We assemble rapid-test strips under contract at several of our own sites, and we build our line equipment ourselves. The strips are cut from large layered cards. After lay-up these are rolled down by hand, cold, and layers still lift at the edges. We need an enclosed roller press for these cards.

One standing operator feeds cards from a stack at one end, and they come out at the other. Each card is pressed twice in one pass: first at a set force, then at a set gap. The press runs two shifts a day in a clean room and is wiped daily with neutral detergent. No hand may reach a pressing point while it runs, and opening a guard over the rollers must stop the feed. Lines get rearranged, so the press must roll through a doorway 1,100 mm wide, with end pieces taken off if need be.

Our workshop is a small sheet-metal and machining shop. Its lathe takes 300 mm between centres, and its grinder finishes metal only.

| Need | Target or limit |
|---|---|
| Volume | 12 a year |
| Cards (given) | 300 mm long, 300 to 400 wide, 0.5 to 2 thick, up to 0.2 kg |
| Feed speed | adjustable, up to at least 100 mm/s |
| First pressing | adjustable, up to 1,000 N |
| Second pressing | at least 500 N |
| Opening for jams and cleaning | at least 8 mm at both |
| Evenness | gap within 0.1 mm across the card |
| Stack at the infeed | 10 kg |
| Card height | 900 to 1,150 mm above the floor |
| Overall size | 2,500 x 1,100 x 2,200 mm |
| Mass | 450 kg |
| Supply | 230 V, 280 W at most; air at 0.6 MPa |
| Safety distances | ISO 13854, ISO 13857 |
| Build cost | 25,000 euros, with little spent on special tools |

---

The forces are modest: 1,000 N across a 400 mm card is 2.5 N per millimetre. The harder demands are an even nip, a card of 0.5 mm that must not catch anywhere, and an opening for cards that must not admit a hand to the rollers.

One pair of rollers could press each card twice, but the operator would have to send it back and change the setting. I use two stations, 680 mm apart. A 300 mm card has then left the first nip long before the second one takes it, so neither disturbs the other.

**Carrying a thin card**

A conveyor belt under the card would have to pass through the nips, where its joint could print, or end at each of them. I use eight driven shafts with two 39.8 mm wheels each, and a roller station between the second and third shaft from either end; neighbouring axes lie 135 to 165 mm apart. Slider plates lie 1.5 mm below the card path and catch a drooping nose. They dip by 15 degrees toward each nip. The wheels stand 260 mm apart, so a 300 mm card still covers both, and the side guides shift for cards from 300 to 420 mm wide.

**Keeping a kilonewton out of the deck**

The first station needs an adjustable force and a lift. Two 40 mm air cylinders, one over each bearing, give 2 x 1,257 mm² x 0.4 MPa = 1,005 N. A single cylinder would need a stiff yoke. Lifting works on 1,144 mm² each, so even at 0.1 MPa they raise 229 N, against about 80 N of roller and bearing blocks.

Each cylinder stands on a cap, bolted through two legs to a 30 mm tower. The same tower holds the lower roller's bearing, so the force closes within it and the deck carries only weight.

The second station has a knob and an M12 x 1.5 screw at each end, which lift the roller against a spring. Each spring is 13.6 mm shorter than free, at about 23.5 N/mm: 320 N a side, 640 N in all. A thick card can lift the screws by 1 mm, so it isn't crushed. The ends are set one by one. At the extremes they differ by 11 mm over 482 mm, or 1.3 degrees, so the upper rollers run in self-aligning bearings that allow 1.5.

**Rollers for a 300 mm lathe**

Rollers with a 450 mm face don't fit our lathe. Each is a drawn steel tube with a short turned journal pressed into either end. The lower one is ground between its journals' centres to 79.6 mm and hard-chromed. Under 1,005 N it bends by about 0.01 mm (5WL³/384EI, I = 792,000 mm⁴), and the 65 mm upper core by 0.02.

The upper rollers carry 7.3 mm of silicone. We can't grind that, so it is moulded on in a honed one-piece sleeve that centres on the bearing seats. This is the one mould I allow myself, and it serves both stations. The price is that the covers run as moulded. They shrink by an estimated 0.4 to 1.1 mm across, which the stop bolts and knobs take up.

**One motor, one surface speed**

A motor per roller would need matching speeds, and a chain would need oil in a clean room. One gearmotor drives ten dry toothed belts from axis to axis. Rollers have 40 teeth and shafts 20, and the wheels are half the rollers' diameter, so all surfaces run alike, but for 2 % that the stretched tyres add. At 27 rpm that is 27/60 x π x 79.6 = 113 mm/s.

With 3 % rolling resistance, 1,640 N in the nips asks 1,640 x 0.03 x 0.040 = 2 N m. The belts carry 260 N steadily, or 8 N m at a 31.8 mm pitch radius, and the controller trips there. The gearhead peaks at 20 N m, so the belts set the limit. A crossed round belt also turns the second upper roller, so that it draws the card in at any gap and keeps turning while air jets clean it.

**Hands and the nip**

The opening above the card path is 43 mm high, and the first nip lies only about 300 mm behind it. Distance alone does not protect there. A clear plate stands 70 mm ahead of each nip and leaves a 6 mm slot, for which ISO 13857 asks 10 mm. From the outfeed, the first station is over a metre away, and the second one's rollers turn outward. The first station's lifted blocks stay 25.4 mm below the plate above them, against the 25 mm of ISO 13854.

All four guard doors have coded switches. With the stop button they brake the motor and let the air out. The upper roller then stays where it is, lifted or lowered.

A blow on the stop button twists the control arm against its plate, with a lever of 187 mm. The screws there would hold about 150 N by friction alone, so two 4 mm dowels, 20 mm apart, pin the joint. At 300 N, or 56 N m, each would carry 2,800 N without any friction, which is 88 N/mm² on 4 x 8 mm of aluminium.

**Frame, deck and tables**

A welded steel frame would need a jig, machining after welding, and paint. At twelve a year I prefer slotted aluminium profile, sawn and drilled. Its slots also hold the 5 mm panels in rubber channels, and nuts wherever a bracket goes. Covers and most plates are laser-cut, so a change costs a drawing and not a tool. These choices serve the cost aim.

The deck is 20 mm aluminium and weighs 61 kg. A steel plate as stiff would weigh 123 kg and use up over half the margin of an estimated 340 kg machine.

A separate table stands at each end, linked by brackets. With both off, the frame goes through the doorway on its own casters, which hang 15 mm clear while it stands on its feet. Each table has a 2 mm stainless top that rests on its rails all round. It sags by about 0.5 mm under 10 kg.

**Building and reaching it**

The base and cabinet come first. The bare deck is then hoisted in between the posts by four eyes. The bed, with its towers, lower rollers, shafts and belts, is built on the bench and set on one round and one diamond pin in the deck. Upper rollers drop into the open towers; bridge plates and caps follow, then electrics, roof, doors and tables.

The stations' cables rise through grommets behind the bed, and the rail-mounted electrics sit under a screwed hood in the cabinet. The motor leaves through a hatch in the end skirt. Changing a lower roller takes longer: its station is stripped down to the towers, then end skirts, front skirt, front wall and front tower come off, but the deck stays.

**Check against the brief**

- Volume: suits twelve a year; one special mould.
- Cards: met in size, 300 to 420 mm wide, and 2 mm passes through the 6 mm slot; feeding at 0.5 mm to be tested.
- Speed: met, 113 mm/s.
- First pressing: 1,005 N calculated; guide friction to be measured.
- Second pressing: met, 640 N once the card lifts the screws; at a wider gap they carry part of it.
- Opening: met at the second station, 10 mm against 8. The first lifts by 13 mm, but a jam can stop it lowered, and opening a guard then takes its air. The control still needs a command that lifts it beforehand.
- Evenness: to be tested. Bending takes under 0.03 mm, but each cover's run-out must be gauged against 0.03. The knobs have no scale, so each end is set with a feeler gauge.
- Stack: met, 10 kg with about 0.5 mm of sag.
- Card height: met, 1,037 mm.
- Size: met, about 2,310 x 964 x 1,965 mm over casters and handles.
- Doorway: met with the tables off, 964 mm.
- Mass: 340 kg estimated; to be weighed.
- Supply: missed at the start. Running takes 207 W for the motor and about 70 W for the 24 V side, 277 W together and too close to 280 W to call met; and the motor starts at 2 A, and 2 x 230 + 70 = 530 W breaks the limit for a moment. To be measured. A smaller gearmotor must keep the start within 280 - 70 = 210 W; at 27 rpm the belts pass no more than 8 x 2.83 = 23 W, but its starting torque has to be tested. Air is met: the first pressing takes 0.4 MPa of the 0.6.
- Safety: distances met at the nips, but missed at the light round belt near the outfeed. The gap over the lifted blocks has only 0.4 mm to spare, so it must be gauged on each machine; the stop functions are still to be assessed. A hand can reach that belt through the outfeed opening, so it needs a fixed cover. This must leave the roller's face free and stay on for the daily wiping; it comes off only to clean the belt itself. Its shape has still to be worked out. The belt runs only 10 mm deep in the 7 mm gap between roller and tower, where ISO 13857 asks 20 mm. The roller's end also rises by 10 mm, so one part of the cover must travel with the bearing block, and another must close the belt's way down to the slider.
- Clean room: to be tested. The belts run dry, but the station valves vent inside the guard and the safety exhaust valve straight into the room, so their exhaust must be led away. Neutral detergent suits the acrylic, anodised and stainless faces; the frame's open slots can't be wiped clean and need cover strips, which aren't in the model yet.
- Two shifts a day: not shown; the life of gearmotor, belts and silicone covers has to be worked out.
- Cost: not costed; the parts list must be priced against 25,000 euros before release. Profile, laser-cut plate and the single mould serve it.

One weak spot remains. The table tops are too thin for sunk screws, so eight button heads stand 4.4 mm proud on each. A centred 400 mm card clears them by 18 mm a side, but a skewed one can catch, so the tops should be fixed from below.

The model that follows doesn't yet have the belt's cover, the other motor, the lift command, the exhaust lines, the slots' cover strips or the table tops' new fixing. All of these hold up its release.

design.py (build123d, millimetres) builds the pieces and their assembly, and ends with product, the parts list, where each made piece names the folder of its shop programs. Its other words: bodies: what moves as one, the first standing still; joins: how the copies of a body hold; joints: a tree, each at 0 in the pose drawn; stops: copies that meet at the end of a range; loops: pins that close a linkage; couples: gears, screws, belts and cables; springs: their two ends; cables: drawn only; order: each copy with the way it comes from, and how far; show: about six seconds of the product at work; along: threaded on before the wire is fixed; bends: pressed aside as the other moves; carries: the load of its use; yearly: how many are made in a year; spec: the ratings, loads, sizes and flows of such a product; drives: what moves each axis; tools: tool points with their payload; tolerances: datums, sizes and fits that matter, by piece. Part 1 of 5:

FILE: design.py
"""Two-station roller press for test-strip cards: profile frame, guard, wheel conveyor, air nip, screw nip and two tables."""
import math
from collections import defaultdict
from contextlib import contextmanager
from functools import cache

from build123d import *


# ---------------------------------------------------------------- sizes
# 30-series slot profile, slot 8
CELL, SLOT, LIP, SLOT_W, SLOT_DEEP, CORE_D, PROFILE_R = 30, 8.2, 2.1, 16.5, 9, 6.8, 2
HALF, POST = CELL / 2, 2 * CELL
ACCESS_D = 7  # key hole behind each joint screw
EDGE_BREAK = 0.3  # chamfer on the cut edges that a hand meets

# Frame
FRAME_L, FRAME_D, FRAME_Z, FRAME_H, WAIST_Z = 1380, 880, 115, 1850, 760
END_X, SIDE_Y, TOP_Z = FRAME_L / 2, FRAME_D / 2, FRAME_Z + FRAME_H
POST_X, POST_Y = END_X - CELL, SIDE_Y - CELL
LONG_RAIL, SHORT_RAIL = FRAME_L - 2 * POST, FRAME_D - 2 * POST
SILL_Z, HEAD_Z = FRAME_Z + CELL, TOP_Z - CELL
CABINET_H, CABINET_Z = WAIST_Z - SILL_Z - POST, (WAIST_Z + SILL_Z) / 2
GUARD_H, GUARD_Z = HEAD_Z - WAIST_Z - POST, (HEAD_Z + WAIST_Z) / 2
PANEL_T, PANEL_PLAY, GASKET_GRIP = 5, 1.5, 0.9  # each panel floats in a rubber channel, whose lips are squeezed by 22 %
PANEL_IN = SLOT_DEEP - PANEL_PLAY
DECK_T, DECK_HALF, DECK_PLAY, LIFTING_EYES = 20, 412, 5, (450, 150)  # the bare deck is hoisted in between the posts by four M10 eyes
DECK_Z = WAIST_Z + CELL + DECK_T
FEED_TOP_Z, RIB_W = 1080, 25  # lower edge of the end panes and the rib that stiffens it
FOOT_PLATE_L, FOOT_PLATE_T, FOOT_SCREW_X, FOOT_CASTER_X = 165, 15, 45, 103
FOOT_D, FOOT_PAD_T, CASTER_H, CASTER_WHEEL_D, CASTER_TRAIL, CASTER_STEM = 80, 8, 85, 48, 28, 14
GUSSET, GUSSET_W, GUSSET_T, GUSSET_HOLE = 58, 28, 5, 38

# Doors
DOOR_GAP, DOOR_T, EDGE_W, MEETING_W, GROOVE_DEEP = 2, 12, 30, 22, 8
DOOR_OUT, PANE_IN = LONG_RAIL / 2 - DOOR_GAP, GROOVE_DEEP - PANEL_PLAY
UPPER_DOOR_W, UPPER_DOOR_H = DOOR_OUT - DOOR_GAP / 2, GUARD_H - 2 * DOOR_GAP
LOWER_DOOR_W, LOWER_DOOR_H = DOOR_OUT - CELL - DOOR_GAP, CABINET_H - 2 * DOOR_GAP
UPPER_HINGES, LOWER_HINGES = (-405, 0, 405), (-154, 154)
HINGE_W, HINGE_H, HINGE_T, HINGE_RISE, HINGE_DX, HINGE_DZ = 52, 48, 6, 6.5, 16, 14
HINGE_X = DOOR_OUT + DOOR_GAP / 2
HANDLE_PITCH, HANDLE_H, HANDLE_W, CORNER_SCREW = 120, 42, 18, 11
CATCH_SCREW_X, CATCH_H, CATCH_PLATE_T = 30, 16, 5
STRIKE_D, STRIKE_T, STRIKES_Z = 12, 2, (DECK_Z + CATCH_H / 2, HEAD_Z - CELL - CATCH_H / 2)
INTERLOCK_X, INTERLOCK_L, INTERLOCK_W, INTERLOCK_T, INTERLOCK_SCREW, INTERLOCK_SEAT = 80, 36, 26, 13, 11, 9  # a coded safety switch behind each guard door
ACTUATOR_W, ACTUATOR_HOLE, ACTUATOR_Z = 20, 5, DECK_Z - 2  # its coded magnet on the door, 3 from it when shut

# Tables
TABLE_L, TABLE_D, TABLE_Z, TABLE_H, TABLE_TOP_T = 425, 540, 100, 852, 2
TABLE_X = {end: end * (END_X + gap + TABLE_L / 2) for end, gap in ((-1, 3), (1, 30))}
TABLE_SIDE, TABLE_END, TABLE_CLEAR = TABLE_L - 2 * CELL, TABLE_D - 2 * POST, TABLE_H - 2 * POST
CASTER_PLATE, CASTER_PLATE_T, CASTER_AT, CASTER_SCREW = 80, TABLE_Z - CASTER_H, 30, 68
LINK_W, LINK_D, LINK_T, LINK_H, LINK_SLOTS, LINK_SCREW = 80, 100, 8, 70, ((18, 32), (48, 70)), 70
LINK_HOLES_AT, LINK_STEP = (55, 85), SILL_Z - TABLE_Z - CELL  # the frame's slots lie higher than the table's
CARD_L, CARD_W, CARD_T = 300, 400, 0.5

# Bed; its x and y count from its own middle, and the cards run toward -x
BED_X, BED_Y = 35, -40
BAND_HALF, BAND_Y, BAND_T, BAND_LOW_Z, BAND_TOP_Z = 670, 330, 1.5, 979, 1071
WALL_Y, WALL_T, WALL_LOW_Z, WALL_HALF = 262, 12, 956, 668
WALL_TOP_Z = BAND_TOP_Z - BAND_T
SKIRT_T, SKIRT_Y, SKIRT_FROM, SKIRT_TO = 10, 318, -680, END_X - BED_X
SKIRT_FEET, SKIRT_END_SCREWS_Z = (-560, -200, 200, 560), (855, 930)  # no foot lies over a rail
COVER_T, COVER_H, COVER_Z, COVER_INSET, WINDOW_INSET = 1.5, 152, 892, 15, 25
SHORT_COVER, LONG_COVER, END_COVER, END_COVER_H, MOTOR_HATCH = 158, 207, 580, 130, 104
SHORT_COVERS_X, LONG_COVERS_X = (-91, 91), (-536, -301, 301, 536)  # from the frame's middle
TIE_W, TIE_H = 20, 40
TIE_X = WALL_HALF - TIE_W / 2
TIE_TOLERANCE = 0.04  # on the length of ties and cross bars, which set the towers' distance for the deck's pins
GUIDE_Y, GUIDE_T, GUIDE_W, GUIDE_GAP, GUIDE_RANGE = 205, 1.5, 125, 0.1, (150, 210)  # for cards from 300 to 420 wide
END_GUIDE, END_GUIDE_X, MID_GUIDE, GUIDE_INSET = 212, 526, 520, 30
LEAD_ANGLE, FLARE_L, LIP_L = math.radians(15), 20, 12  # lead-ins: the fences' ends flare out and the sliders dip toward each nip

# Rollers and conveyor
ROLL_D, ROLL_FACE, COVER_R, LOWER_Z = 79.6, 450, 5, 997
PATH_Z, UPPER_Z = LOWER_Z + ROLL_D / 2, LOWER_Z + ROLL_D
LOWER_TUBE_D, CORE_TUBE_D, TUBE_WALL, SEAT_STOCK, PLUG_L = 80, 65, 5, 0.4, 30
PLUG_GRIP = {LOWER_TUBE_D: 0.06, CORE_TUBE_D: 0.05}  # ground plug in ground seat
JOURNAL_D, JOURNAL_SHOULDER_D, JOURNAL_FLANGE_T, BEARING_D, BEARING_W = 20, 26, 2, 47, 14  # ball bearing 6204
SEAT_PLAY, JOURNAL_GRIP, WALL_GRIP = 0.01, 0.01, 0.02  # housings H7, journals k5, bed walls N7
SWIVEL_W, SWIVEL_R, SWIVEL_ANGLE = 18, 20, 1.5  # the upper rollers run in self-aligning ball bearings 2204
CENTRE_D = 5  # the lower rollers are ground between the centre holes of their journals, and the upper ones checked there
WAVE_D, WAVE_BORE, WAVE_T, WAVE_H = 46.6, 39.2, 0.6, 2.2  # a wave washer behind each outer ring takes up the tolerance of the lengths
KEY_W, KEY_L, KEY_DEEP = 5, 20, 3  # parallel key DIN 6885
WHEEL_D, TYRE_W, TYRE_SEAT_D, HUB_FLANGE_D, HUB_FLANGE_T, HUB_BOSS_D, HUB_BOSS_L = ROLL_D / 2, 24, 31, 36, 4, 31, 10
TYRE_GRIP, BARB_H, BARB_L = 1, 0.75, 3  # the tyre is stretched over a barb, and is 40.5 across as fitted
WHEEL_Y, DUST_CAP_D, DUST_CAP_T, DUST_CAP_IN, DUST_CAP_GRIP = 130, 38, 3, 6, 0.08
SHAFT_D, SHAFT_HALF, SHAFT_Z, FLAT = 15, 304, PATH_Z - WHEEL_D / 2, 0.5
MIDDLE_CENTRES, END_CENTRES, ROLL_CENTRES = 135, 165, 139.1
ROLL_STEP = math.sqrt(ROLL_CENTRES ** 2 - (SHAFT_Z - LOWER_Z) ** 2)
STATION_X = 1.5 * MIDDLE_CENTRES + ROLL_STEP
SHAFTS_X = sorted([s * x for s in (-1, 1) for x in (MIDDLE_CENTRES / 2, 1.5 * MIDDLE_CENTRES, STATION_X + ROLL_STEP, STATION_X + ROLL_STEP + END_CENTRES)], reverse=True)
SMALL_BEARING_D, SMALL_BEARING_W, SMALL_FLANGE, SHIM_T = 24, 5, 1.1, 1  # flanged ball bearing F6802
PITCH, BELT_W, SMALL_TEETH, LARGE_TEETH = 5, 15, 20, 40  # HTD 5M drive
PULLEY_HUB_L, PULLEY_FLANGE_T, PULLEY_FACE = 8, 1.5, 17
PULLEY_L, PULLEY_SCREW, PULLEY_MID = PULLEY_HUB_L + 2 * PULLEY_FLANGE_T + PULLEY_FACE, PULLEY_HUB_L / 2, PULLEY_HUB_L + PULLEY_FLANGE_T + PULLEY_FACE / 2
PULLEY_Y = WALL_Y + WALL_T + SMALL_FLANGE + SHIM_T
IDLER_D, IDLER_W, IDLER_AXLE, IDLER_THROW, IDLER_L = 30, 19, 17, 4, 35  # an eccentric roller bears on the back of each belt's slack span, except the motor belt's
# belt: teeth of the first pulley, centres, length, and how far along from the first pulley its roller stands
BELT_KINDS = {"Middle belt": (SMALL_TEETH, MIDDLE_CENTRES, 375, MIDDLE_CENTRES / 2), "End belt": (SMALL_TEETH, END_CENTRES, 435, END_CENTRES / 2),
              "Roller belt": (LARGE_TEETH, ROLL_CENTRES, 435, 80), "Motor belt": (LARGE_TEETH, ROLL_CENTRES, 430, None)}
MOTOR_LEAN = math.radians(24)
MOTOR_X, MOTOR_Z = SHAFTS_X[-1] + ROLL_CENTRES * math.sin(MOTOR_LEAN), SHAFT_Z - ROLL_CENTRES * math.cos(MOTOR_LEAN)
MOTOR_Y, MOTOR_SQUARE, MOTOR_BOLTS, MOTOR_L, GEARHEAD_L, MOTOR_PLATE_W, MOTOR_PLATE_T = 262, 90, 73.5, 215, 76, 110, 10  # 90 W gearmotor
MOTOR_OFFSET = 18  # the shaft of a 90 mm spur gearhead (5GU) lies off the middle of its flange
MOTOR_BODY_X = MOTOR_X + MOTOR_OFFSET
MOTOR_FEET, MOTOR_BOX_X, MOTOR_BOX_AT, MOTOR_BOX_L = (-35, 35), MOTOR_SQUARE / 2 + 8, 130, 50
SLIDER_T, SLIDER_Z, SLIDER_NIP, SLIDER_END, WHEEL_WINDOW = 2, PATH_Z - 1.5, 25, 619, (28, 45)
GUIDE_DROP = BAND_TOP_Z + GUIDE_T - SLIDER_Z - GUIDE_GAP
CROSS_BAR_W, CROSS_BAR_H, CROSS_BAR_SCREW = 12, 25, 6.5  # the sliders lie on bars that run from wall to wall
CROSS_BARS_X, CROSS_BAR_Z = [0, *[s * x for x in (240, 420, 590) for s in (-1, 1)]], SLIDER_Z - SLIDER_T - CROSS_BAR_H / 2
TRAY_DROP, TRAY_END = 42, TIE_X - TIE_W / 2 - 1  # closes the bed under the end wheels
TAB_W, TAB_H, TAB_SCREW, MIDDLE_TABS, END_TABS = 30, 22, 14, (-135, 135), (435, 570)
CHUTE_T, CHUTE_W, CHUTE_R, CHUTE_GAP, CHUTE_SCREW_Y = 1.5, 516, HUB_BOSS_D / 2 + 1, 1.5, 245  # covers the whole last shaft, inside the tyres' circle
CHUTE_ANGLES, CHUTE_TYRE_GAP = [math.radians(a) for a in (-10, 27.5, 65)], 2  # how steeply its three facets fall
ROUND_BELT_D, ROUND_BELT_L, ROUND_BELT_PASS = 3, 415, 1.6  # a crossed belt, stretched by 7 %, drives the screw nip's upper roller at any gap
ROUND_PULLEY_D, ROUND_RIM_D, ROUND_RIM_T, ROUND_GROOVE_W, ROUND_BOSS_L = 28, 30, 5.5, 3.6, 9
JOURNAL_PULLEY_D, ROUND_BELT_Y = ROUND_PULLEY_D * ROLL_D / WHEEL_D, (ROLL_FACE + ROUND_RIM_T) / 2
ROUND_BELT_SLOT, ROUND_BELT_SLOT_X = (66, 10), 451  # both end sliders have it
ENCODER_D, ENCODER_W, ENCODER_GAP, ENCODER_SET = 40.74, 10, 0.5, 4  # a magnetic ring on the first shaft measures the feed
READER_L, READER_H, READER_SCREW, READER_SEAT, READER_SLEEVE = 35, 25, (17, 14), 6.8, 4
SPACERS = {"Reader spacer": (3, 6, 3.2, 10), "Shroud spacer": (4, 8, 4.3, 5)}  # screw, outside, bore, length
READER_X, READER_Y = SHAFTS_X[0] - ENCODER_D / 2 - ENCODER_GAP, WALL_Y + WALL_T + SPACERS["Reader spacer"][-1]

# Nip stations
TOWER_W, TOWER_T, TOWER_TOP_Z, WINDOW_W, WINDOW_Z, WINDOW_R = 140, 30, 1157, 80, 1030, 6.5
AXIS_Y, TOWER_Y = WALL_Y - TOWER_T / 2, WALL_Y - TOWER_T
TOWER_BOLT_X, WALL_BOLT_X, WALL_BOLT_Z, STOP_X = 48, 52, 1010, 22
WALL_DOWEL_Z, LEG_DOWEL_Y, THRUST_DOWEL_X = 975, 10, 19  # dowels locate deck, towers, walls, legs, caps and thrust plates
SPANNER_WINDOW, SPANNER_Z = (84, 22), 1040  # in the bed walls, to set the stop bolts
NIP_GUARD_T, NIP_GUARD_Z, NIP_GUARD_SCREWS_Z = 8, SLIDER_Z + 6, (1060, 1142)  # a clear plate ahead of each nip
GIB_W, GIB_T, GIB_Z, GIB_L, GIB_SCREWS_Z, GIB_LEAD = 12, 8, 1050, 105, (1085, 1120), 1
BLOCK_W, BLOCK_T, BLOCK_LOW, BLOCK_HIGH, SLIDE_PLAY, SHOULDER_BORE = 79, 29, 31, 60, 0.15, 38
BLOCK_TOP_Z, BLOCK_MID = UPPER_Z + BLOCK_HIGH, BLOCK_T - TOWER_T / 2
AIR_BLOCK_HIGH = 42  # lifted, the air station's blocks stay 25 under the cross plate, ISO 13854
AIR_BLOCK_TOP_Z = UPPER_Z + AIR_BLOCK_HIGH
ROD_POCKET_D, ROD_IN, ROD_PIN_DOWN, ROD_PIN_HOLE = 17.5, 15, 7, 7  # the push rod floats in its block: it presses with its end and lifts by a cross screw
CROSS_W, CROSS_T, CROSS_FRONT, CROSS_REAR, CROSS_BORE = 150, 10, -322, 282, 28
CROSS_Z = TOWER_TOP_Z + CROSS_T
LEG_W, LEG_D, LEG_H, LEG_X = 34, 50, 54, 39
CAP_W, CAP_D, CAP_T, CAP_BORE = 126, 56, 20, 18
CAP_Z = CROSS_Z + LEG_H
THRUST_W, THRUST_D, THRUST_T = 80, 50, 18
THRUST_TOP_Z = CAP_Z + CAP_T + THRUST_T
SHROUD_D, SHROUD_T, SHROUD_SCREW_X, SHROUD_SCREW_Z = 31.5, 1.5, 58, 1100
GAP_TRAVEL, LIFT, SCREW_D, SCREW_PITCH, SCREW_IN, STEM_D = 10, 13, 12, 1.5, 15, 16
SQUEEZE = 1  # how far the rubber may be pressed in before the stop bolts take over; 1000 N asks 0.6. Screwed up, they leave a rest gap for thick cards
COLLAR_D, COLLAR_H, KNOB_D, KNOB_H, KNOB_FLAT, KNOB_STUD = 22, 13, 100, 38, 1, 8.5
NIP_FLOAT = 1  # how far a thick card can lift the screws against the springs
SPRING_D, SPRING_WIRE, SPRING_COILS, SPRING_FREE, SPRING_L = 25, 4, 12, 98, CAP_Z - BLOCK_TOP_Z  # 320 N a side as fitted
CYL_E, CYL_L, CYL_BOLTS, CYL_ROD, CYL_NOSE, CYL_PORT = 54.5, 60, 38, 12, 7, 8.2  # compact cylinder ISO 21287, bore 40, stroke 15
ROD_END_Z = CAP_Z + CAP_T - CYL_NOSE - LIFT
G18, G18_PITCH = 9.73, 0.907  # G1/8 ports
VALVE_Y, VALVE_W, VALVE_L, VALVE_BASE_H, VALVE_SCREW_X, VALVE_PORT_X = 85, 50, 70, 22, 19, 13
THROTTLE_AT, THROTTLE_W, THROTTLE_L, THROTTLE_SCREWS = (60, 160), 20, 32, ((-5, -10), (-5, 10))
NOZZLE_X, NOZZLE_PITCH, NOZZLE_L, NOZZLE_BORE = -33, 100, 8, 1  # four fans of 90 degrees meet on the roller's leaving side, 50 below them
NOZZLES = [(NOZZLE_X, (k - 1.5) * NOZZLE_PITCH) for k in range(4)]
SENSOR_AT, SENSOR_WINDOW, LOOM_AT, LOOM_D = (60, -20), 20, (-70, 375), 25  # the beam falls through the slider when no card is there
SENSORS_AT = {"air": SENSOR_AT, "screw": (-SENSOR_AT[0], -SENSOR_AT[1])}  # one ahead of the first nip and one behind the second
READER_LEAD_AT = (BED_X + 560, BED_Y + READER_Y + ENCODER_W / 2)
MOTOR_LEAD_AT, CATCH_LEADS_AT, DECK_EARTH_AT = (BED_X + MOTOR_BODY_X + MOTOR_BOX_X, 0), (140, 374), (-150, 120)

# Control box and its arm
ARM_Z, ARM_PLATE_H, ARM_PLATE_T, ARM_PLATE_SCREW, ARM_W, ARM_H, ARM_SCREW, ARM_DOWEL = 894, 76, 15, 27, 25, 30, 7, 10
RISER_X, RISER, RISER_H, ARM_NOSE = 828, 22, 100, 20
ARM_L, RISER_Z = RISER_X + ARM_NOSE - END_X - ARM_PLATE_T, ARM_Z + ARM_H / 2
SPIGOT_D, SPIGOT_PLAY, SPIGOT_L, CLAMP_DOWN, NECK_D, NECK_L = 18, 0.08, 29, 9, 17, 6
INDEX_D, INDEX_IN, INDEX_ANGLES = 5.2, 4, (0, 90, 180)  # the clamp screw enters one of three holes in the spigot's neck
SWING, PIN_D, PIN_L, PIN_REACH, PIN_DOWN = 180, 6, 20, 14, 20  # the spigot's cross pin swings in a slot of the arm
BOX_W, BOX_H, BOX_D, BOX_T, BOX_TILT, FACE_T = 170, 115, 72, 2, 25, 2
BAR_W, BAR_T, DOUBLER, DOUBLER_T, DOUBLER_AT, BOX_EARTH_AT = 10, 6, (60, 56), 6, (46, -39), (68, -22)  # welded into the box
BOX_RISER, BOX_GLAND = (34, -54), (-20, -38)  # on the box's floor: along it, and back from its face
FACE_SCREW, BUTTON_DX, BUTTON_DY, BUTTON_D, BUTTON_HOLE = (72, 50.5), 55, 25, 22, 22.4  # rows 50 apart, IEC 60947-5-1

# Cabinet
BOARD_W, BOARD_T, BOARD_X, BOARD_Y, BOARD_EDGE, BOARD_LEAN = 540, 5, -330, -160, 12, 35  # it leans to pass the left door
CABINET_RAILS_Z = (SILL_Z + HALF, WAIST_Z - HALF)
BOARD_H, BOARD_Z = CABINET_RAILS_Z[1] - CABINET_RAILS_Z[0] + 2 * BOARD_EDGE, sum(CABINET_RAILS_Z) / 2
DIN_L, DIN_ROWS_Z, DIN_SCREW_X, BOARD_EARTH_AT = 400, (530, 350), 185, (205, -200)
HOOD_W, HOOD_H, HOOD_D, HOOD_T, HOOD_LIP, HOOD_EARTH_AT = 480, 470, 125, 1, 20, (205, -170)  # inside sizes
BOARD_GLANDS = {"mains": (-150, 640), "motor": (3, 640), "conduit": (150, 450)}
LEADS, LEAD_X, LEAD_PITCH, LEAD_Z = 15, -14, 12, 280  # the thin leads come through the plate in a row
SERVICE_Z, SERVICE_MODULE, SERVICE_SCREW_Y = 920, 40, 45  # the air service unit hangs outside, on the left rear post
CONDUIT_AT, MAINS_AT, AIR_AT, ISOLATOR_AT = (-350, 685), (-345, 215), ((358, 705), (333, 705)), (305, 650)
EXHAUST_LEAD_AT = (345, 672)
CLIP_Z = {-1: 370, 1: 450}  # cord clips on the front posts
ISOLATOR_SCREWS, GLAND_HOLE = 36, 20.4  # cam switch 48 x 48; gland M20 x 1.5

X, Y, Z = Vector(1, 0, 0), Vector(0, 1, 0), Vector(0, 0, 1)
BOTH = (-1, 1)
LOW, HIGH = (Align.CENTER, Align.CENTER, Align.MIN), (Align.CENTER, Align.CENTER, Align.MAX)
COARSE = {3: 0.5, 4: 0.7, 5: 0.8, 6: 1, 8: 1.25, 10: 1.5, 12: 1.75, 16: 2}
CLEARANCE = {3: 3.4, 4: 4.5, 5: 5.5, 6: 6.6, 8: 9}
SINK = 2  # heads sunk so that screws of stock lengths fill their nuts
DOWELS = {"Wall dowel": (6, 20, 10), "Leg dowel": (4, 30, 10), "Cap dowel": (4, 16, 8)}  # diameter, length, and how deep it is pressed in
PRESSED, SLIDING = -0.02, 0.02  # their holes
DIAMOND_D, DIAMOND_LAND, DIAMOND_FLANK = 5.98, 1, math.radians(30)  # a diamond pin beside each wall dowel takes up 0.11 either way in their distance
DIAMOND_SHANK_D, DIAMOND_SHANK_L, DIAMOND_HEAD_L, DIAMOND_LEAD = 8, 10, 10, 0.6  # its shoulder keeps it captive under the piece that it locates
DIAMOND_IN = DIAMOND_SHANK_L + 0.2


def corners(x, y):
    return [(a * x, b * y) for a in BOTH for b in BOTH]


# ---------------------------------------------------------------- holes
def drilled(d, at, along, depth, through=True, **more):
    return dict(d=d, at=tuple(at), along=tuple(along), depth=depth, through=through, **more)


def clear(size, at, along, depth, **more):
    return drilled(CLEARANCE[size], at, along, depth, **more)


def sunk(size, at, along, depth, deeper=0):
    """Clearance hole for a countersunk screw, ISO 10642, whose head lies `deeper` under the face."""
    return clear(size, at, along, depth, countersink=round(2.24 * size + 2 * deeper, 2))


def tapped(size, at, along, length, through=False, pitch=None):
    lead = pitch or COARSE[size]
    return drilled(round(size - lead + 0.01, 1), at, along, length if through else length + 2.5 * lead, through, tap=size, tap_depth=length, pitch=lead)


def reamed(d, fit, at, along, depth, through=False):
    return drilled(round(d - 0.1, 1), at, along, depth, through, ream=d + fit)


def pin_seats(first, second, along, depth, through=False):
    """Seats for a wall dowel, so deep, and for a diamond pin, whose hole is blind."""
    return [reamed(6, PRESSED, first, along, depth, through), reamed(DIAMOND_SHANK_D, PRESSED, second, along, DIAMOND_IN)]


def cut_holes(holes):
    """Cuts a list of holes into the part that is being built."""
    kinds = defaultdict(list)
    for h in holes:
        kinds[tuple((k, v) for k, v in h.items() if k not in ("at", "along"))].append(Plane(h["at"], z_dir=h["along"]).location)
    for kind, places in kinds.items():
        h = dict(kind)
        r = h.get("ream", h["d"]) / 2
        with Locations(*places):
            if "tap" in h:
                Cylinder(h["tap"] / 2, h["tap_depth"], align=LOW, mode=Mode.SUBTRACT)
            if not ("tap" in h and h["through"]):
                Cylinder(r, h["depth"], align=LOW, mode=Mode.SUBTRACT)
            if not h["through"]:
                with Locations((0, 0, h["depth"])):
                    Cone(h["d"] / 2, 0, 0.3 * h["d"], align=LOW, mode=Mode.SUBTRACT)
            if "countersink" in h:
                Cone(h["countersink"] / 2, r / 2, (h["countersink"] - r) / 2, align=LOW, mode=Mode.SUBTRACT)
            if "counterbore" in h:
                Cylinder(h["counterbore"][0] / 2, h["counterbore"][1], align=LOW, mode=Mode.SUBTRACT)


def plate(blank, thickness, holes=()):
    with BuildPart() as part:
        extrude(blank, amount=thickness, dir=Z)
        cut_holes(holes)
    return part.part


def bar(section, length, holes=()):
    with BuildPart() as part:
        extrude(section, amount=length / 2, both=True)
        cut_holes(holes)
    return part.part


def rectangle(w, h, r=0):
    with BuildSketch() as s:
        RectangleRounded(w, h, r) if r else Rectangle(w, h)
    return s.sketch


def turned(outline, holes=()):
    """A round piece from its (radius, z) outline."""
    with BuildPart() as part:
        with BuildSketch(Plane.XZ):
            Polygon(*outline, align=None)
        revolve(axis=Axis.Z)
        cut_holes(holes)
    return part.part


def ring(outer, bore, length):
    return turned([(bore / 2, 0), (outer / 2, 0), (outer / 2, length), (bore / 2, length)])


# ---------------------------------------------------------------- frame
@cache
def slot_profile(nx, ny):
    """Section of nx by ny cells: a slot in each outer cell face, a screw port in each cell, a void between them."""
    w, h = nx * CELL, ny * CELL
    half = [(1, SLOT / 2), (-LIP, SLOT / 2), (-LIP, SLOT_W / 2), (-5, SLOT_W / 2), (-SLOT_DEEP, SLOT_W / 2 - 4)]
    cells = [((i - (nx - 1) / 2) * CELL, (j - (ny - 1) / 2) * CELL) for i in range(nx) for j in range(ny)]
    mouths = {(s * w / 2, y, 90 - 90 * s) for _, y in cells for s in BOTH} | {(x, s * h / 2, 90 * s) for x, _ in cells for s in BOTH}
    with BuildSketch() as s:
        RectangleRounded(w, h, PROFILE_R)
        with Locations(*[Pos(x, y) * Rot(Z=a) for x, y, a in sorted(mouths)]):
            Polygon(*half, *[(u, -v) for u, v in half[::-1]], align=None, mode=Mode.SUBTRACT)
        with Locations(*cells):
            Circle(CORE_D / 2, mode=Mode.SUBTRACT)
        for reach, turn in ((w / 2, 0),) * (ny > 1) + ((h / 2, 90),) * (nx > 1):
            arm = [(reach - 2.2, 4.5), (reach - 6, 4.5), (reach - 10.5, 9)]
            side = arm + [(-u, v) for u, v in arm[::-1]]
            Polygon(*side, *[(u, -v) for u, v in side[::-1]], align=None, rotation=turn, mode=Mode.SUBTRACT)
    return s.sketch


DIAGONAL, UPRIGHT, LEVEL, SINGLE = ((HALF, HALF), (-HALF, -HALF)), ((0, HALF), (0, -HALF)), ((HALF, 0), (-HALF, 0)), ((0, 0),)


def end_threads(length, ports):
    return [tapped(8, (x, y, s * length / 2), -s * Z, 22) for x, y in ports for s in BOTH]


POST_MID_Z = FRAME_Z + FRAME_H / 2
POST_HOLES = [h for z in (SILL_Z, WAIST_Z, HEAD_Z) for u, v in DIAGONAL for h in (
    drilled(ACCESS_D, (CELL, u, z + v - POST_MID_Z), -X, POST), drilled(ACCESS_D, (u, CELL, z + v - POST_MID_Z), -Y, POST))]
LONG_RAIL_HOLES = end_threads(LONG_RAIL, DIAGONAL) + [drilled(ACCESS_D, (-HALF, CELL, u), -Y, POST) for u, _ in LEVEL] + [drilled(ACCESS_D, (CELL, -HALF, 0), -X, POST)]
CABINET_RAIL_Y = BOARD_Y + HALF
SHORT_RAIL_HOLES = end_threads(SHORT_RAIL, DIAGONAL) + [drilled(ACCESS_D, (CELL, v, -CABINET_RAIL_Y), -X, POST) for _, v in UPRIGHT]
MULLION_HOLES = end_threads(CABINET_H, LEVEL)
ROOF_RAIL_HOLES = end_threads(SHORT_RAIL, SINGLE)
CABINET_RAIL_HOLES = end_threads(LONG_RAIL, SINGLE)


def make_post():
    with BuildPart() as post:
        Box(POST, POST, FRAME_H)
        chamfer(post.edges().group_by(Axis.Z)[-1], EDGE_BREAK)
        extrude(slot_profile(2, 2), amount=FRAME_H / 2, both=True, mode=Mode.INTERSECT)
        cut_holes(POST_HOLES)
    return post.part


def make_long_rail():
    return bar(slot_profile(2, 2), LONG_RAIL, LONG_RAIL_HOLES)


def make_short_rail():
    return bar(slot_profile(2, 2), SHORT_RAIL, SHORT_RAIL_HOLES)


def make_mullion():
    return bar(slot_profile(2, 1), CABINET_H, MULLION_HOLES)


def make_roof_rail():
    return bar(slot_profile(1, 1), SHORT_RAIL, ROOF_RAIL_HOLES)


def make_cabinet_rail():
    return bar(slot_profile(1, 1), LONG_RAIL, CABINET_RAIL_HOLES)


def foot_plate_blank():
    with BuildSketch() as s, Locations((FOOT_PLATE_L / 2 - CELL, 0)):
        RectangleRounded(FOOT_PLATE_L, POST, PROFILE_R)
    return s.sketch


FOOT_PLATE_HOLES = [tapped(16, (0, 0, 0), Z, FOOT_PLATE_T, True), tapped(12, (FOOT_CASTER_X, 0, 0), Z, FOOT_PLATE_T, True),
                    *[sunk(6, (FOOT_SCREW_X, s * HALF, 0), Z, FOOT_PLATE_T, SINK) for s in BOTH]]


def make_foot_plate():
    return plate(foot_plate_blank(), FOOT_PLATE_T, FOOT_PLATE_HOLES)


def panel_blank(w, h, holes=(), reach=PANEL_IN):
    """A panel for an opening of w by h: it reaches into the slots all round."""
    with BuildSketch() as s:
        Rectangle(w + 2 * reach, h + 2 * reach)
        chamfer(s.vertices(), reach)  # clears the joint screws' heads
        for (u, z), d in holes:
            with Locations((u, z - CABINET_Z)):
                Circle(d / 2, mode=Mode.SUBTRACT)
    return s.sketch


def roof_blank(reach=PANEL_IN):
    with BuildSketch() as s:
        Rectangle(LONG_RAIL + 2 * reach, SHORT_RAIL + 2 * reach)
        with Locations(*corners(POST_X, POST_Y)):
            Rectangle(POST + 2 * PANEL_PLAY, POST + 2 * PANEL_PLAY, mode=Mode.SUBTRACT)
    return s.sketch


def end_pane_blank(reach=PANEL_IN):
    """Stands on the deck behind the bed and leaves the card passage open."""
    w, top, leg = SHORT_RAIL / 2 + reach, GUARD_H / 2 + reach, BED_Y + BAND_Y + 6
    with BuildSketch() as s:
        Polygon((-w, FEED_TOP_Z - GUARD_Z), (leg, FEED_TOP_Z - GUARD_Z), (leg, DECK_Z - GUARD_Z), (w, DECK_Z - GUARD_Z), (w, top), (-w, top), align=None)
        chamfer(s.vertices().group_by(Axis.Y)[-1], reach)
        fillet(s.vertices().filter_by(lambda v: abs(v.X - leg) < 1).sort_by(Axis.Y)[-1], 10)
    return s.sketch


def rear_panel_blank():
    return panel_blank(LONG_RAIL, CABINET_H)


def right_panel_blank():
    return panel_blank(SHORT_RAIL, CABINET_H, [(CONDUIT_AT, 16)])


def left_panel_blank():
    switch = [((ISOLATOR_AT[0] + u, ISOLATOR_AT[1] + v), CLEARANCE[4]) for u, v in corners(ISOLATOR_SCREWS / 2, ISOLATOR_SCREWS / 2)]
    return panel_blank(SHORT_RAIL, CABINET_H, [(MAINS_AT, GLAND_HOLE), *[(at, 16) for at in AIR_AT], (EXHAUST_LEAD_AT, 8), (ISOLATOR_AT, 10), *switch])


def make_roof_panel():
    return plate(roof_blank(), PANEL_T)


def make_rear_panel():
    return plate(rear_panel_blank(), PANEL_T)


def make_right_panel():
    return plate(right_panel_blank(), PANEL_T)


def make_left_panel():
    return plate(left_panel_blank(), PANEL_T)


def make_end_pane():
    return plate(end_pane_blank(), PANEL_T)


def rib_blank():
    return rectangle(SHORT_RAIL - 2 * PANEL_PLAY, RIB_W)


def make_pane_rib():
    return plate(rib_blank(), PANEL_T)


def gasket(outline, panel, w, h):
    """Rubber channel round a panel's edge, in an opening of w by h; its lips are drawn as they stand free."""
    with BuildPart() as channel:
        extrude(outline, amount=SLOT / 2, both=True)
        extrude(panel, amount=(PANEL_T - GASKET_GRIP) / 2, both=True, mode=Mode.SUBTRACT)
        Box(w, h, 2 * SLOT, mode=Mode.SUBTRACT)
    return channel.part


def make_panel_gasket(w, h):
    return gasket(panel_blank(w, h, reach=SLOT_DEEP), panel_blank(w, h), w, h)


def make_roof_gasket():
    return gasket(roof_blank(SLOT_DEEP), roof_blank(), LONG_RAIL, SHORT_RAIL)


def make_end_pane_gasket():
    return gasket(end_pane_blank(SLOT_DEEP), end_pane_blank(), SHORT_RAIL, GUARD_H)


LOOM_HOLES = [(BED_X + k * STATION_X + LOOM_AT[0], BED_Y + LOOM_AT[1]) for k in BOTH]


def deck_blank():
    with BuildSketch() as s:
        Rectangle(FRAME_L, SHORT_RAIL - 2 * DECK_PLAY)
        Rectangle(LONG_RAIL - 2 * DECK_PLAY, 2 * DECK_HALF)
        fillet(s.vertices(), DECK_PLAY)
        with Locations(*LOOM_HOLES):
            Circle(LOOM_D / 2, mode=Mode.SUBTRACT)
    return s.sketch


DECK_SCREWS = [(x, s * (POST_Y - HALF)) for x in (-550, -180, 180, 550) for s in BOTH]
TOWER_FEET = [(k * STATION_X + u, v) for k in BOTH for u, v in corners(TOWER_BOLT_X, AXIS_Y)]
BED_DOWELS = [(STATION_X, s * AXIS_Y) for s in BOTH]
SKIRT_SCREWS = {s: [(x, s * (SKIRT_Y + SKIRT_T / 2)) for x in SKIRT_FEET] for s in BOTH}
MOTOR_PLATE_SCREWS = [(MOTOR_BODY_X + u, MOTOR_Y + MOTOR_PLATE_T / 2) for u in MOTOR_FEET]
CATCH_Y, INTERLOCK_Y = HALF - POST_Y, INTERLOCK_W - 5 - DECK_HALF
INTERLOCK_SCREWS = [(x + s * INTERLOCK_SCREW, y) for x, y in corners(INTERLOCK_X, INTERLOCK_Y) for s in BOTH]
DECK_HOLES = ([sunk(6, (x, y, DECK_T), -Z, DECK_T, SINK) for x, y in DECK_SCREWS]
              + [tapped(10, (x, y, DECK_T), -Z, DECK_T, True) for x, y in corners(*LIFTING_EYES)]
              + [sunk(8, (BED_X + x, BED_Y + y, 0), Z, DECK_T) for x, y in TOWER_FEET]
              + pin_seats(*[(BED_X + x, BED_Y + y, DECK_T) for x, y in BED_DOWELS], -Z, DECK_T, True)
              + [sunk(5, (BED_X + x, BED_Y + y, 0), Z, DECK_T) for x, y in SKIRT_SCREWS[-1] + SKIRT_SCREWS[1] + MOTOR_PLATE_SCREWS]
              + [tapped(4, (x, y, DECK_T), -Z, 11) for x, y in corners(CATCH_SCREW_X, CATCH_Y) + INTERLOCK_SCREWS] + [tapped(4, (*DECK_EARTH_AT, 0), Z, 11)]
              + [drilled(12, (*MOTOR_LEAD_AT, DECK_T), -Z, DECK_T)]
              + [drilled(8, (x, y, DECK_T), -Z, DECK_T) for x, y in [*corners(*CATCH_LEADS_AT), READER_LEAD_AT]])


def make_deck():
    with BuildPart() as deck:
        Box(FRAME_L, 2 * DECK_HALF, DECK_T, align=LOW)
        chamfer(deck.edges().filter_by(Plane.XY), EDGE_BREAK)
        extrude(deck_blank(), amount=DECK_T, dir=Z, mode=Mode.INTERSECT)
        cut_holes(DECK_HOLES)
    return deck.part


# ---------------------------------------------------------------- doors
def edging(width):
    """Door edging: x runs inward from the door's edge, the front face is y = 0."""
    with BuildSketch() as s:
        Rectangle(width, DOOR_T, align=Align.MIN)
        fillet(s.vertices(), 0.5)
        with Locations((width - GROOVE_DEEP, (DOOR_T - SLOT) / 2)):
            Rectangle(GROOVE_DEEP, SLOT, align=Align.MIN, mode=Mode.SUBTRACT)
    return s.sketch


def stile_holes(width, height):
    return [sunk(4, (0, DOOR_T / 2, s * (height / 2 - CORNER_SCREW)), X, width) for s in BOTH]


def hinge_holes(hinges):
    return [tapped(6, (HINGE_DX - DOOR_GAP / 2, 0, z + s * HINGE_DZ), Y, DOOR_T, True) for z in hinges for s in BOTH]


def handle_holes(x):
    return [tapped(6, (x, 0, s * HANDLE_PITCH / 2), Y, DOOR_T, True) for s in BOTH]


def strike_holes(x, heights):
    return [tapped(3, (x, DOOR_T, z), -Y, 7.5) for z in heights]


def door_rail_holes(length):
    return [tapped(4, (CORNER_SCREW, DOOR_T / 2, s * length / 2), -s * Z, 20) for s in BOTH]


UPPER_RAIL, LOWER_RAIL = UPPER_DOOR_W - EDGE_W - MEETING_W, LOWER_DOOR_W - 2 * EDGE_W
MEETING_MID = (MEETING_W - GROOVE_DEEP) / 2
UPPER_STILE_HOLES = stile_holes(EDGE_W, UPPER_DOOR_H) + hinge_holes(UPPER_HINGES)
LOWER_STILE_HOLES = stile_holes(EDGE_W, LOWER_DOOR_H) + hinge_holes(LOWER_HINGES)
RIGHT_MEETING_HOLES = stile_holes(MEETING_W, UPPER_DOOR_H) + handle_holes(MEETING_MID) + strike_holes(MEETING_MID, [z - GUARD_Z for z in STRIKES_Z])
LEFT_MEETING_HOLES = stile_holes(MEETING_W, UPPER_DOOR_H) + strike_holes(MEETING_MID, [GUARD_Z - z for z in STRIKES_Z])
HANDLE_STILE_HOLES = stile_holes(EDGE_W, LOWER_DOOR_H) + handle_holes(EDGE_W / 2) + strike_holes(EDGE_W / 2, [0])
ACTUATOR_ALONG = UPPER_RAIL / 2 - (INTERLOCK_X - MEETING_W - DOOR_GAP / 2)  # tapped at both ends, so that one rail serves left and right doors
UPPER_RAIL_HOLES = door_rail_holes(UPPER_RAIL) + [tapped(4, (ACTUATOR_Z - GUARD_Z + UPPER_DOOR_H / 2, DOOR_T, k * ACTUATOR_ALONG + s * INTERLOCK_SCREW), -Y, 8.1) for k in BOTH for s in BOTH]


def make_upper_hinge_stile():
    return bar(edging(EDGE_W), UPPER_DOOR_H, UPPER_STILE_HOLES)


def make_lower_hinge_stile():
    return bar(edging(EDGE_W), LOWER_DOOR_H, LOWER_STILE_HOLES)


def make_right_meeting_stile():
    return bar(edging(MEETING_W), UPPER_DOOR_H, RIGHT_MEETING_HOLES)


def make_left_meeting_stile():
    return bar(edging(MEETING_W), UPPER_DOOR_H, LEFT_MEETING_HOLES)


def make_handle_stile():
    return bar(edging(EDGE_W), LOWER_DOOR_H, HANDLE_STILE_HOLES)


def make_upper_door_rail():
    return bar(edging(EDGE_W), UPPER_RAIL, UPPER_RAIL_HOLES)


def make_lower_door_rail():
    return bar(edging(EDGE_W), LOWER_RAIL, door_rail_holes(LOWER_RAIL))


UPPER_LIGHT, LOWER_LIGHT = (UPPER_RAIL, UPPER_DOOR_H - 2 * EDGE_W), (LOWER_RAIL, LOWER_DOOR_H - 2 * EDGE_W)


def door_blank(light, reach=PANE_IN):
    return rectangle(*[v + 2 * reach for v in light])


def make_door_gasket(light):
    return gasket(door_blank(light, GROOVE_DEEP), door_blank(light), *light)


def make_door_pane():
    return plate(door_blank(UPPER_LIGHT), PANEL_T)


def make_door_panel():
    return plate(door_blank(LOWER_LIGHT), PANEL_T)


# ---------------------------------------------------------------- tables
TABLE_POST_HOLES = [h for z in BOTH for _, v in UPRIGHT for h in (
    drilled(ACCESS_D, (HALF, HALF, z * (TABLE_H / 2 - CELL) + v), -X, CELL), drilled(ACCESS_D, (0, CELL, z * (TABLE_H / 2 - CELL) + v), -Y, POST))]
TABLE_POST_HOLES += [tapped(8, (u, v, TABLE_H / 2), -Z, 22) for u, v in UPRIGHT]
TABLE_POSTS = corners(TABLE_L / 2 - HALF, TABLE_D / 2 - CELL)
TABLE_TOP_SCREWS = [(x + u, y + v) for x, y in TABLE_POSTS for u, v in UPRIGHT]  # button heads, for the sheet is too thin to sink them
CASTER_SCREWS = [(HALF, CASTER_SCREW), (CASTER_SCREW, HALF)]
CASTER_PLATE_HOLES = [tapped(12, (CASTER_AT, CASTER_AT, 0), Z, CASTER_PLATE_T, True), *[sunk(6, (x, y, 0), Z, CASTER_PLATE_T, SINK) for x, y in CASTER_SCREWS]]


def make_table_post():
    return bar(slot_profile(1, 2), TABLE_H, TABLE_POST_HOLES)


def make_table_side_rail():
    return bar(slot_profile(1, 2), TABLE_SIDE, end_threads(TABLE_SIDE, UPRIGHT))


def make_table_end_rail():
    return bar(slot_profile(1, 2), TABLE_END, end_threads(TABLE_END, UPRIGHT))


def table_side_blank():
    return panel_blank(TABLE_SIDE, TABLE_CLEAR)


def table_end_blank():
    return panel_blank(TABLE_END, TABLE_CLEAR)


def make_table_side_panel():
    return plate(table_side_blank(), PANEL_T)


def make_table_end_panel():
    return plate(table_end_blank(), PANEL_T)


def pierced(w, h, r, holes):
    """A round-cornered blank with (diameter, places) holes."""
    with BuildSketch() as s:
        RectangleRounded(w, h, r)
        for d, places in holes:
            with Locations(*places):
                Circle(d / 2, mode=Mode.SUBTRACT)
    return s.sketch

def table_top_blank():
    return pierced(TABLE_L, TABLE_D, 3, [(CLEARANCE[8], TABLE_TOP_SCREWS)])


def make_table_top():
    return plate(table_top_blank(), TABLE_TOP_T)


def caster_plate_blank():
    with BuildSketch() as s:
        RectangleRounded(CASTER_PLATE, CASTER_PLATE, PROFILE_R, align=Align.MIN)
    return s.sketch


def make_caster_plate():
    return plate(caster_plate_blank(), CASTER_PLATE_T, CASTER_PLATE_HOLES)


def link_holes(hand):
    return [sunk(6, (LINK_T, y, hand * LINK_STEP / 2 + s * HALF), -X, LINK_T) for y in LINK_HOLES_AT for s in BOTH]


def link_rows(hand):
    return [s * HALF - hand * LINK_STEP / 2 for s in BOTH]


def make_link_bracket():
    with BuildPart() as bracket:
        with BuildSketch():
            Rectangle(LINK_W, LINK_T, align=Align.MIN)
            Rectangle(LINK_T, LINK_D, align=Align.MIN)
        extrude(amount=LINK_H / 2, both=True)
        with BuildSketch(Plane.XZ):
            for start, end in LINK_SLOTS:
                with Locations(*[((start + end) / 2, z) for z in link_rows(1)]):
                    SlotCenterToCenter(end - start, CLEARANCE[6])
        extrude(amount=-LINK_T, mode=Mode.SUBTRACT)
        cut_holes(link_holes(1))
    return bracket.part


def make_mirrored_link_bracket():
    with BuildPart() as bracket:
        add(make_link_bracket())
        mirror(about=Plane.XY, mode=Mode.REPLACE)
    return bracket.part


# ---------------------------------------------------------------- belt drive
# Every cross axis from the infeed to the outfeed: name, x, z. Belts link neighbours, at the front and the rear in turn.
STATIONS = {"air": STATION_X, "screw": -STATION_X}
AXES = sorted([(f"shaft {k + 1}", x, SHAFT_Z) for k, x in enumerate(SHAFTS_X)] + [(f"{name} lower roller", x, LOWER_Z) for name, x in STATIONS.items()], key=lambda a: -a[1])
MOTOR_AXIS = ("motor shaft", MOTOR_X, MOTOR_Z)
BELT_BACK = 1.2  # from the pitch line


def pitch_radius(teeth):
    return teeth * PITCH / (2 * math.pi)


def belt_way(wheels):
    """The pitch line, counter-clockwise round wheels of (centre, radius), as a wrap and a span for each; a wheel on the belt's back has a negative radius."""
    spans = []
    for (a, r1), (b, r2) in zip(wheels, wheels[1:] + wheels[:1]):
        heading = math.atan2((b - a).Y, (b - a).X) - math.asin((r2 - r1) / (b - a).length)
        spans.append((heading, math.sqrt((b - a).length ** 2 - (r2 - r1) ** 2)))
    return [(centre, r, come, abs(r) * (math.copysign(1, r) * (go - come) % math.tau), span) for (centre, r), (come, _), (go, span) in zip(wheels, spans[-1:] + spans, spans)]


@cache
def belt_wheels(kind):
    """The first pulley lies at the origin and the second on +x; the roller comes in from -y until the belt is taut."""
    teeth, centres, length, along = BELT_KINDS[kind]
    first, second = (Vector(), pitch_radius(teeth)), (Vector(centres, 0), pitch_radius(SMALL_TEETH))
    if along is None:
        return [first, second]
    r = IDLER_D / 2 + BELT_BACK
    slack, tight = -(first[1] + second[1]) / 2 - r, -r / 2
    while tight - slack > 1e-4:
        wheels = [first, (Vector(along, (slack + tight) / 2), -r), second]
        if sum(wrap + span for *_, wrap, span in belt_way(wheels)) < length:
            slack = wheels[1][0].Y
        else:
            tight = wheels[1][0].Y
    return wheels


def belt_run(pair, s):
    """The kind of the belt that links two axes at the side s, and its place, with -y downward."""
    a, b = [Vector(x, s * (PULLEY_Y + PULLEY_MID), z) for _, x, z in sorted(pair, key=lambda axis: axis[2])]
    kind = "Motor belt" if MOTOR_AXIS in pair else "Roller belt" if a.Z != b.Z else "End belt" if (b - a).length > MIDDLE_CENTRES + 1 else "Middle belt"
    return kind, Plane(a, x_dir=b - a, z_dir=(b - a).cross(Z)).location


def idler(pair, s):
    """The axis of a belt's roller, and the way from there to its screw; the eccentric stands in the middle of its throw."""
    kind, place = belt_run(pair, s)
    centre = (place * Pos(belt_wheels(kind)[1][0])).position
    return centre, X if centre.X > -1 else -X


BELT_RUNS = [(pair, 1 if k % 2 else -1) for k, pair in enumerate(zip(AXES, [*AXES[1:], MOTOR_AXIS]))]
IDLER_SCREWS = [centre + way * IDLER_THROW for centre, way in [idler(*run) for run in BELT_RUNS[:-1]]]  # both walls are tapped for all of them


# ---------------------------------------------------------------- bed
GUIDES = [("End guide", -END_GUIDE_X, END_GUIDE), ("Middle guide", 0, MID_GUIDE), ("End guide", END_GUIDE_X, END_GUIDE)]
GUIDE_SCREWS_X = [x + s * (length / 2 - GUIDE_INSET) for _, x, length in GUIDES for s in BOTH]
GUIDE_SCREW_Y = WALL_Y + WALL_T / 2
TIE_SCREWS = [(s * TIE_X, WALL_LOW_Z + TIE_H / 2 + k * TIE_H / 4) for s in BOTH for k in BOTH]
TABS_X = [*MIDDLE_TABS, *[s * x for s in BOTH for x in END_TABS]]
WALL_BOLTS_X = [k * STATION_X + s * WALL_BOLT_X for k in BOTH for s in BOTH]
CROSS_BAR_SCREWS = [(x, CROSS_BAR_Z + s * CROSS_BAR_SCREW) for x in CROSS_BARS_X for s in BOTH]
READER_SCREWS = [(READER_X - READER_SCREW[0], SHAFT_Z + s * READER_SCREW[1]) for s in BOTH]


def wall_blank():
    """y is the height above the wall's lower edge; the outer face is z = WALL_T."""
    with BuildSketch() as s:
        RectangleRounded(2 * WALL_HALF, WALL_TOP_Z - WALL_LOW_Z, 3, align=(Align.CENTER, Align.MIN))
        with Locations(*[(k * STATION_X, LOWER_Z - WALL_LOW_Z) for k in BOTH]):
            Circle(JOURNAL_D / 2 + 2, mode=Mode.SUBTRACT)
        with Locations(*[(k * STATION_X, SPANNER_Z - WALL_LOW_Z) for k in BOTH]):
            RectangleRounded(*SPANNER_WINDOW, 4, mode=Mode.SUBTRACT)
    return s.sketch


GUARD_END_SCREWS_Z = (995, 1055)
WALL_HOLES = ([drilled(SMALL_BEARING_D - 0.25, (x, SHAFT_Z - WALL_LOW_Z, WALL_T), -Z, WALL_T, ream=SMALL_BEARING_D - WALL_GRIP, countersink=SMALL_BEARING_D + 0.6) for x in SHAFTS_X]
              + [clear(8, (x, WALL_BOLT_Z - WALL_LOW_Z, WALL_T), -Z, WALL_T) for x in WALL_BOLTS_X]
              + [reamed(6, SLIDING, (x, WALL_DOWEL_Z - WALL_LOW_Z, WALL_T), -Z, WALL_T, True) for x in WALL_BOLTS_X]
              + [tapped(6, (p.X, p.Z - WALL_LOW_Z, WALL_T), -Z, WALL_T, True) for p in IDLER_SCREWS]
              + [sunk(6, (x, z - WALL_LOW_Z, WALL_T), -Z, WALL_T) for x, z in TIE_SCREWS]
              + [sunk(5, (x, z - WALL_LOW_Z, WALL_T), -Z, WALL_T) for x, z in CROSS_BAR_SCREWS]
              + [tapped(3, (-x, z - WALL_LOW_Z, WALL_T), -Z, WALL_T, True) for x, z in READER_SCREWS]
              + [tapped(5, (x, WALL_TOP_Z - WALL_LOW_Z, WALL_T / 2), -Y, 12) for x in GUIDE_SCREWS_X]
              + [tapped(4, (x, SLIDER_Z + TAB_SCREW - WALL_LOW_Z, 0), Z, WALL_T, True) for x in TABS_X]
              + [tapped(4, (WALL_HALF, z - WALL_LOW_Z, WALL_T / 2), -X, 9) for z in GUARD_END_SCREWS_Z])
CHUTE_SCREW_Z = WALL_LOW_Z + TIE_H / 2
TIE_HOLES = [tapped(6, (0, k * TIE_H / 4, s * WALL_Y), -s * Z, 16) for s in BOTH for k in BOTH] + [tapped(5, (-TIE_W / 2, 0, s * CHUTE_SCREW_Y), X, 11) for s in BOTH]
CROSS_BAR_HOLES = [tapped(5, (0, k * CROSS_BAR_SCREW, s * WALL_Y), -s * Z, 15) for s in BOTH for k in BOTH]
DUST_CAP_BORE, DUST_CAP_R = SHAFT_D + 0.5, (SMALL_BEARING_D - WALL_GRIP + DUST_CAP_GRIP) / 2
DUST_CAP_OUTLINE = [(DUST_CAP_R - 0.5, DUST_CAP_IN), (DUST_CAP_R, DUST_CAP_IN - 1), (DUST_CAP_R, 0), (DUST_CAP_D / 2, 0), (DUST_CAP_D / 2, -DUST_CAP_T)]


def make_bed_wall():
    return plate(wall_blank(), WALL_T, WALL_HOLES)


def make_end_tie():
    return bar(rectangle(TIE_W, TIE_H), 2 * WALL_Y, TIE_HOLES)


def make_cross_bar():
    return bar(rectangle(CROSS_BAR_W, CROSS_BAR_H), 2 * WALL_Y, CROSS_BAR_HOLES)


def make_dust_cap():
    return turned([(DUST_CAP_BORE / 2, DUST_CAP_IN), *DUST_CAP_OUTLINE, (DUST_CAP_BORE / 2, -DUST_CAP_T)])


COVERS = [("Short cover", x - BED_X, SHORT_COVER) for x in SHORT_COVERS_X] + [("Long cover", x - BED_X, LONG_COVER) for x in LONG_COVERS_X]
END_COVER_Z = DECK_Z + 6 + END_COVER_H / 2


def cover_screws(w, h):
    return corners(w / 2 - COVER_INSET, h / 2 - COVER_INSET)


def skirt_blank():
    """y is the height above the deck."""
    with BuildSketch() as s:
        with Locations((SKIRT_FROM + SKIRT_T, 0)):
            Rectangle(SKIRT_TO - SKIRT_FROM - 2 * SKIRT_T, BAND_LOW_Z - DECK_Z, align=Align.MIN)
        for _, x, w in COVERS:
            with Locations((x, COVER_Z - DECK_Z)):
                RectangleRounded(w - 2 * WINDOW_INSET, COVER_H - 2 * WINDOW_INSET, 10, mode=Mode.SUBTRACT)
    return s.sketch


def end_skirt_blank():
    with BuildSketch() as s:
        Rectangle(2 * (SKIRT_Y + SKIRT_T), BAND_LOW_Z - DECK_Z, align=(Align.CENTER, Align.MIN))
        with Locations((0, WALL_LOW_Z - DECK_Z)):
            Rectangle(2 * (WALL_Y + WALL_T) + 1, TIE_H, align=(Align.CENTER, Align.MIN), mode=Mode.SUBTRACT)
        with Locations((0, END_COVER_Z - DECK_Z)):
            RectangleRounded(END_COVER - 2 * WINDOW_INSET, MOTOR_HATCH, 10, mode=Mode.SUBTRACT)  # the motor comes out this way
    return s.sketch


def foot_threads(places):
    return [tapped(5, (x, 0, SKIRT_T / 2), Y, 12) for x in places]


SKIRT_ENDS = {-1: SKIRT_FROM + SKIRT_T, 1: SKIRT_TO - SKIRT_T}
END_SKIRT_SCREWS = [(s * (SKIRT_Y + SKIRT_T / 2), z - DECK_Z) for s in BOTH for z in SKIRT_END_SCREWS_Z]  # it comes off from outside
SKIRT_HOLES = (foot_threads(SKIRT_FEET) + [tapped(4, (x, z - DECK_Z, SKIRT_T / 2), -s * X, 12) for s, x in SKIRT_ENDS.items() for z in SKIRT_END_SCREWS_Z]
               + [tapped(4, (x + u, COVER_Z - DECK_Z + v, SKIRT_T), -Z, SKIRT_T, True) for _, x, w in COVERS for u, v in cover_screws(w, COVER_H)])
END_COVER_SCREWS = [(u, END_COVER_Z - DECK_Z + v) for u, v in cover_screws(END_COVER, END_COVER_H)]
END_SKIRT_HOLES = ([clear(4, (u, v, SKIRT_T), -Z, SKIRT_T) for u, v in END_SKIRT_SCREWS]
                   + [tapped(4, (u, v, SKIRT_T), -Z, SKIRT_T, True) for u, v in END_COVER_SCREWS])


def make_skirt():
    return plate(skirt_blank(), SKIRT_T, SKIRT_HOLES)


def make_end_skirt():
    return plate(end_skirt_blank(), SKIRT_T, END_SKIRT_HOLES)


def cover_blank(w, h):
    return pierced(w, h, 2, [(CLEARANCE[4], cover_screws(w, h))])


def make_short_cover():
    return plate(cover_blank(SHORT_COVER, COVER_H), COVER_T)


def make_long_cover():
    return plate(cover_blank(LONG_COVER, COVER_H), COVER_T)


def make_end_cover():
    return plate(cover_blank(END_COVER, END_COVER_H), COVER_T)


def folded(points, t):
    """Section of sheet t thick that lies to the left of points; the inside radius of each bend is t."""
    near = [Vector(*p) for p in points]
    ways = [(b - a).normalized() for a, b in zip(near, near[1:])]
    left = [Z.cross(w) * t for w in ways]
    far = [p + (a + b) / (1 + a.dot(b) / t ** 2) for p, a, b in zip(near, [Vector(), *left], [*left, Vector()])]
    with BuildSketch() as s:
        Polygon(*[(p.X, p.Y) for p in near + far[::-1]], align=None)
        for p, q, a, b in zip(near[1:], far[1:], ways, ways[1:]):
            for corner, r in zip((p, q) if a.cross(b).Z > 0 else (q, p), (2 * t, t)):
                fillet(s.vertices().sort_by_distance(corner)[0], r)
    return s.sketch


BAND_PLAY = 0.5  # to the towers and the skirt
BAND_W, BAND_H = BAND_Y - WALL_Y, BAND_TOP_Z - BAND_LOW_Z - BAND_PLAY
BAND_RELIEF, BAND_CLEAR = 2 * BAND_T + 0.5, WALL_T + 1
BAND_LIP = 13  # closes the guard where it overhangs the skirt
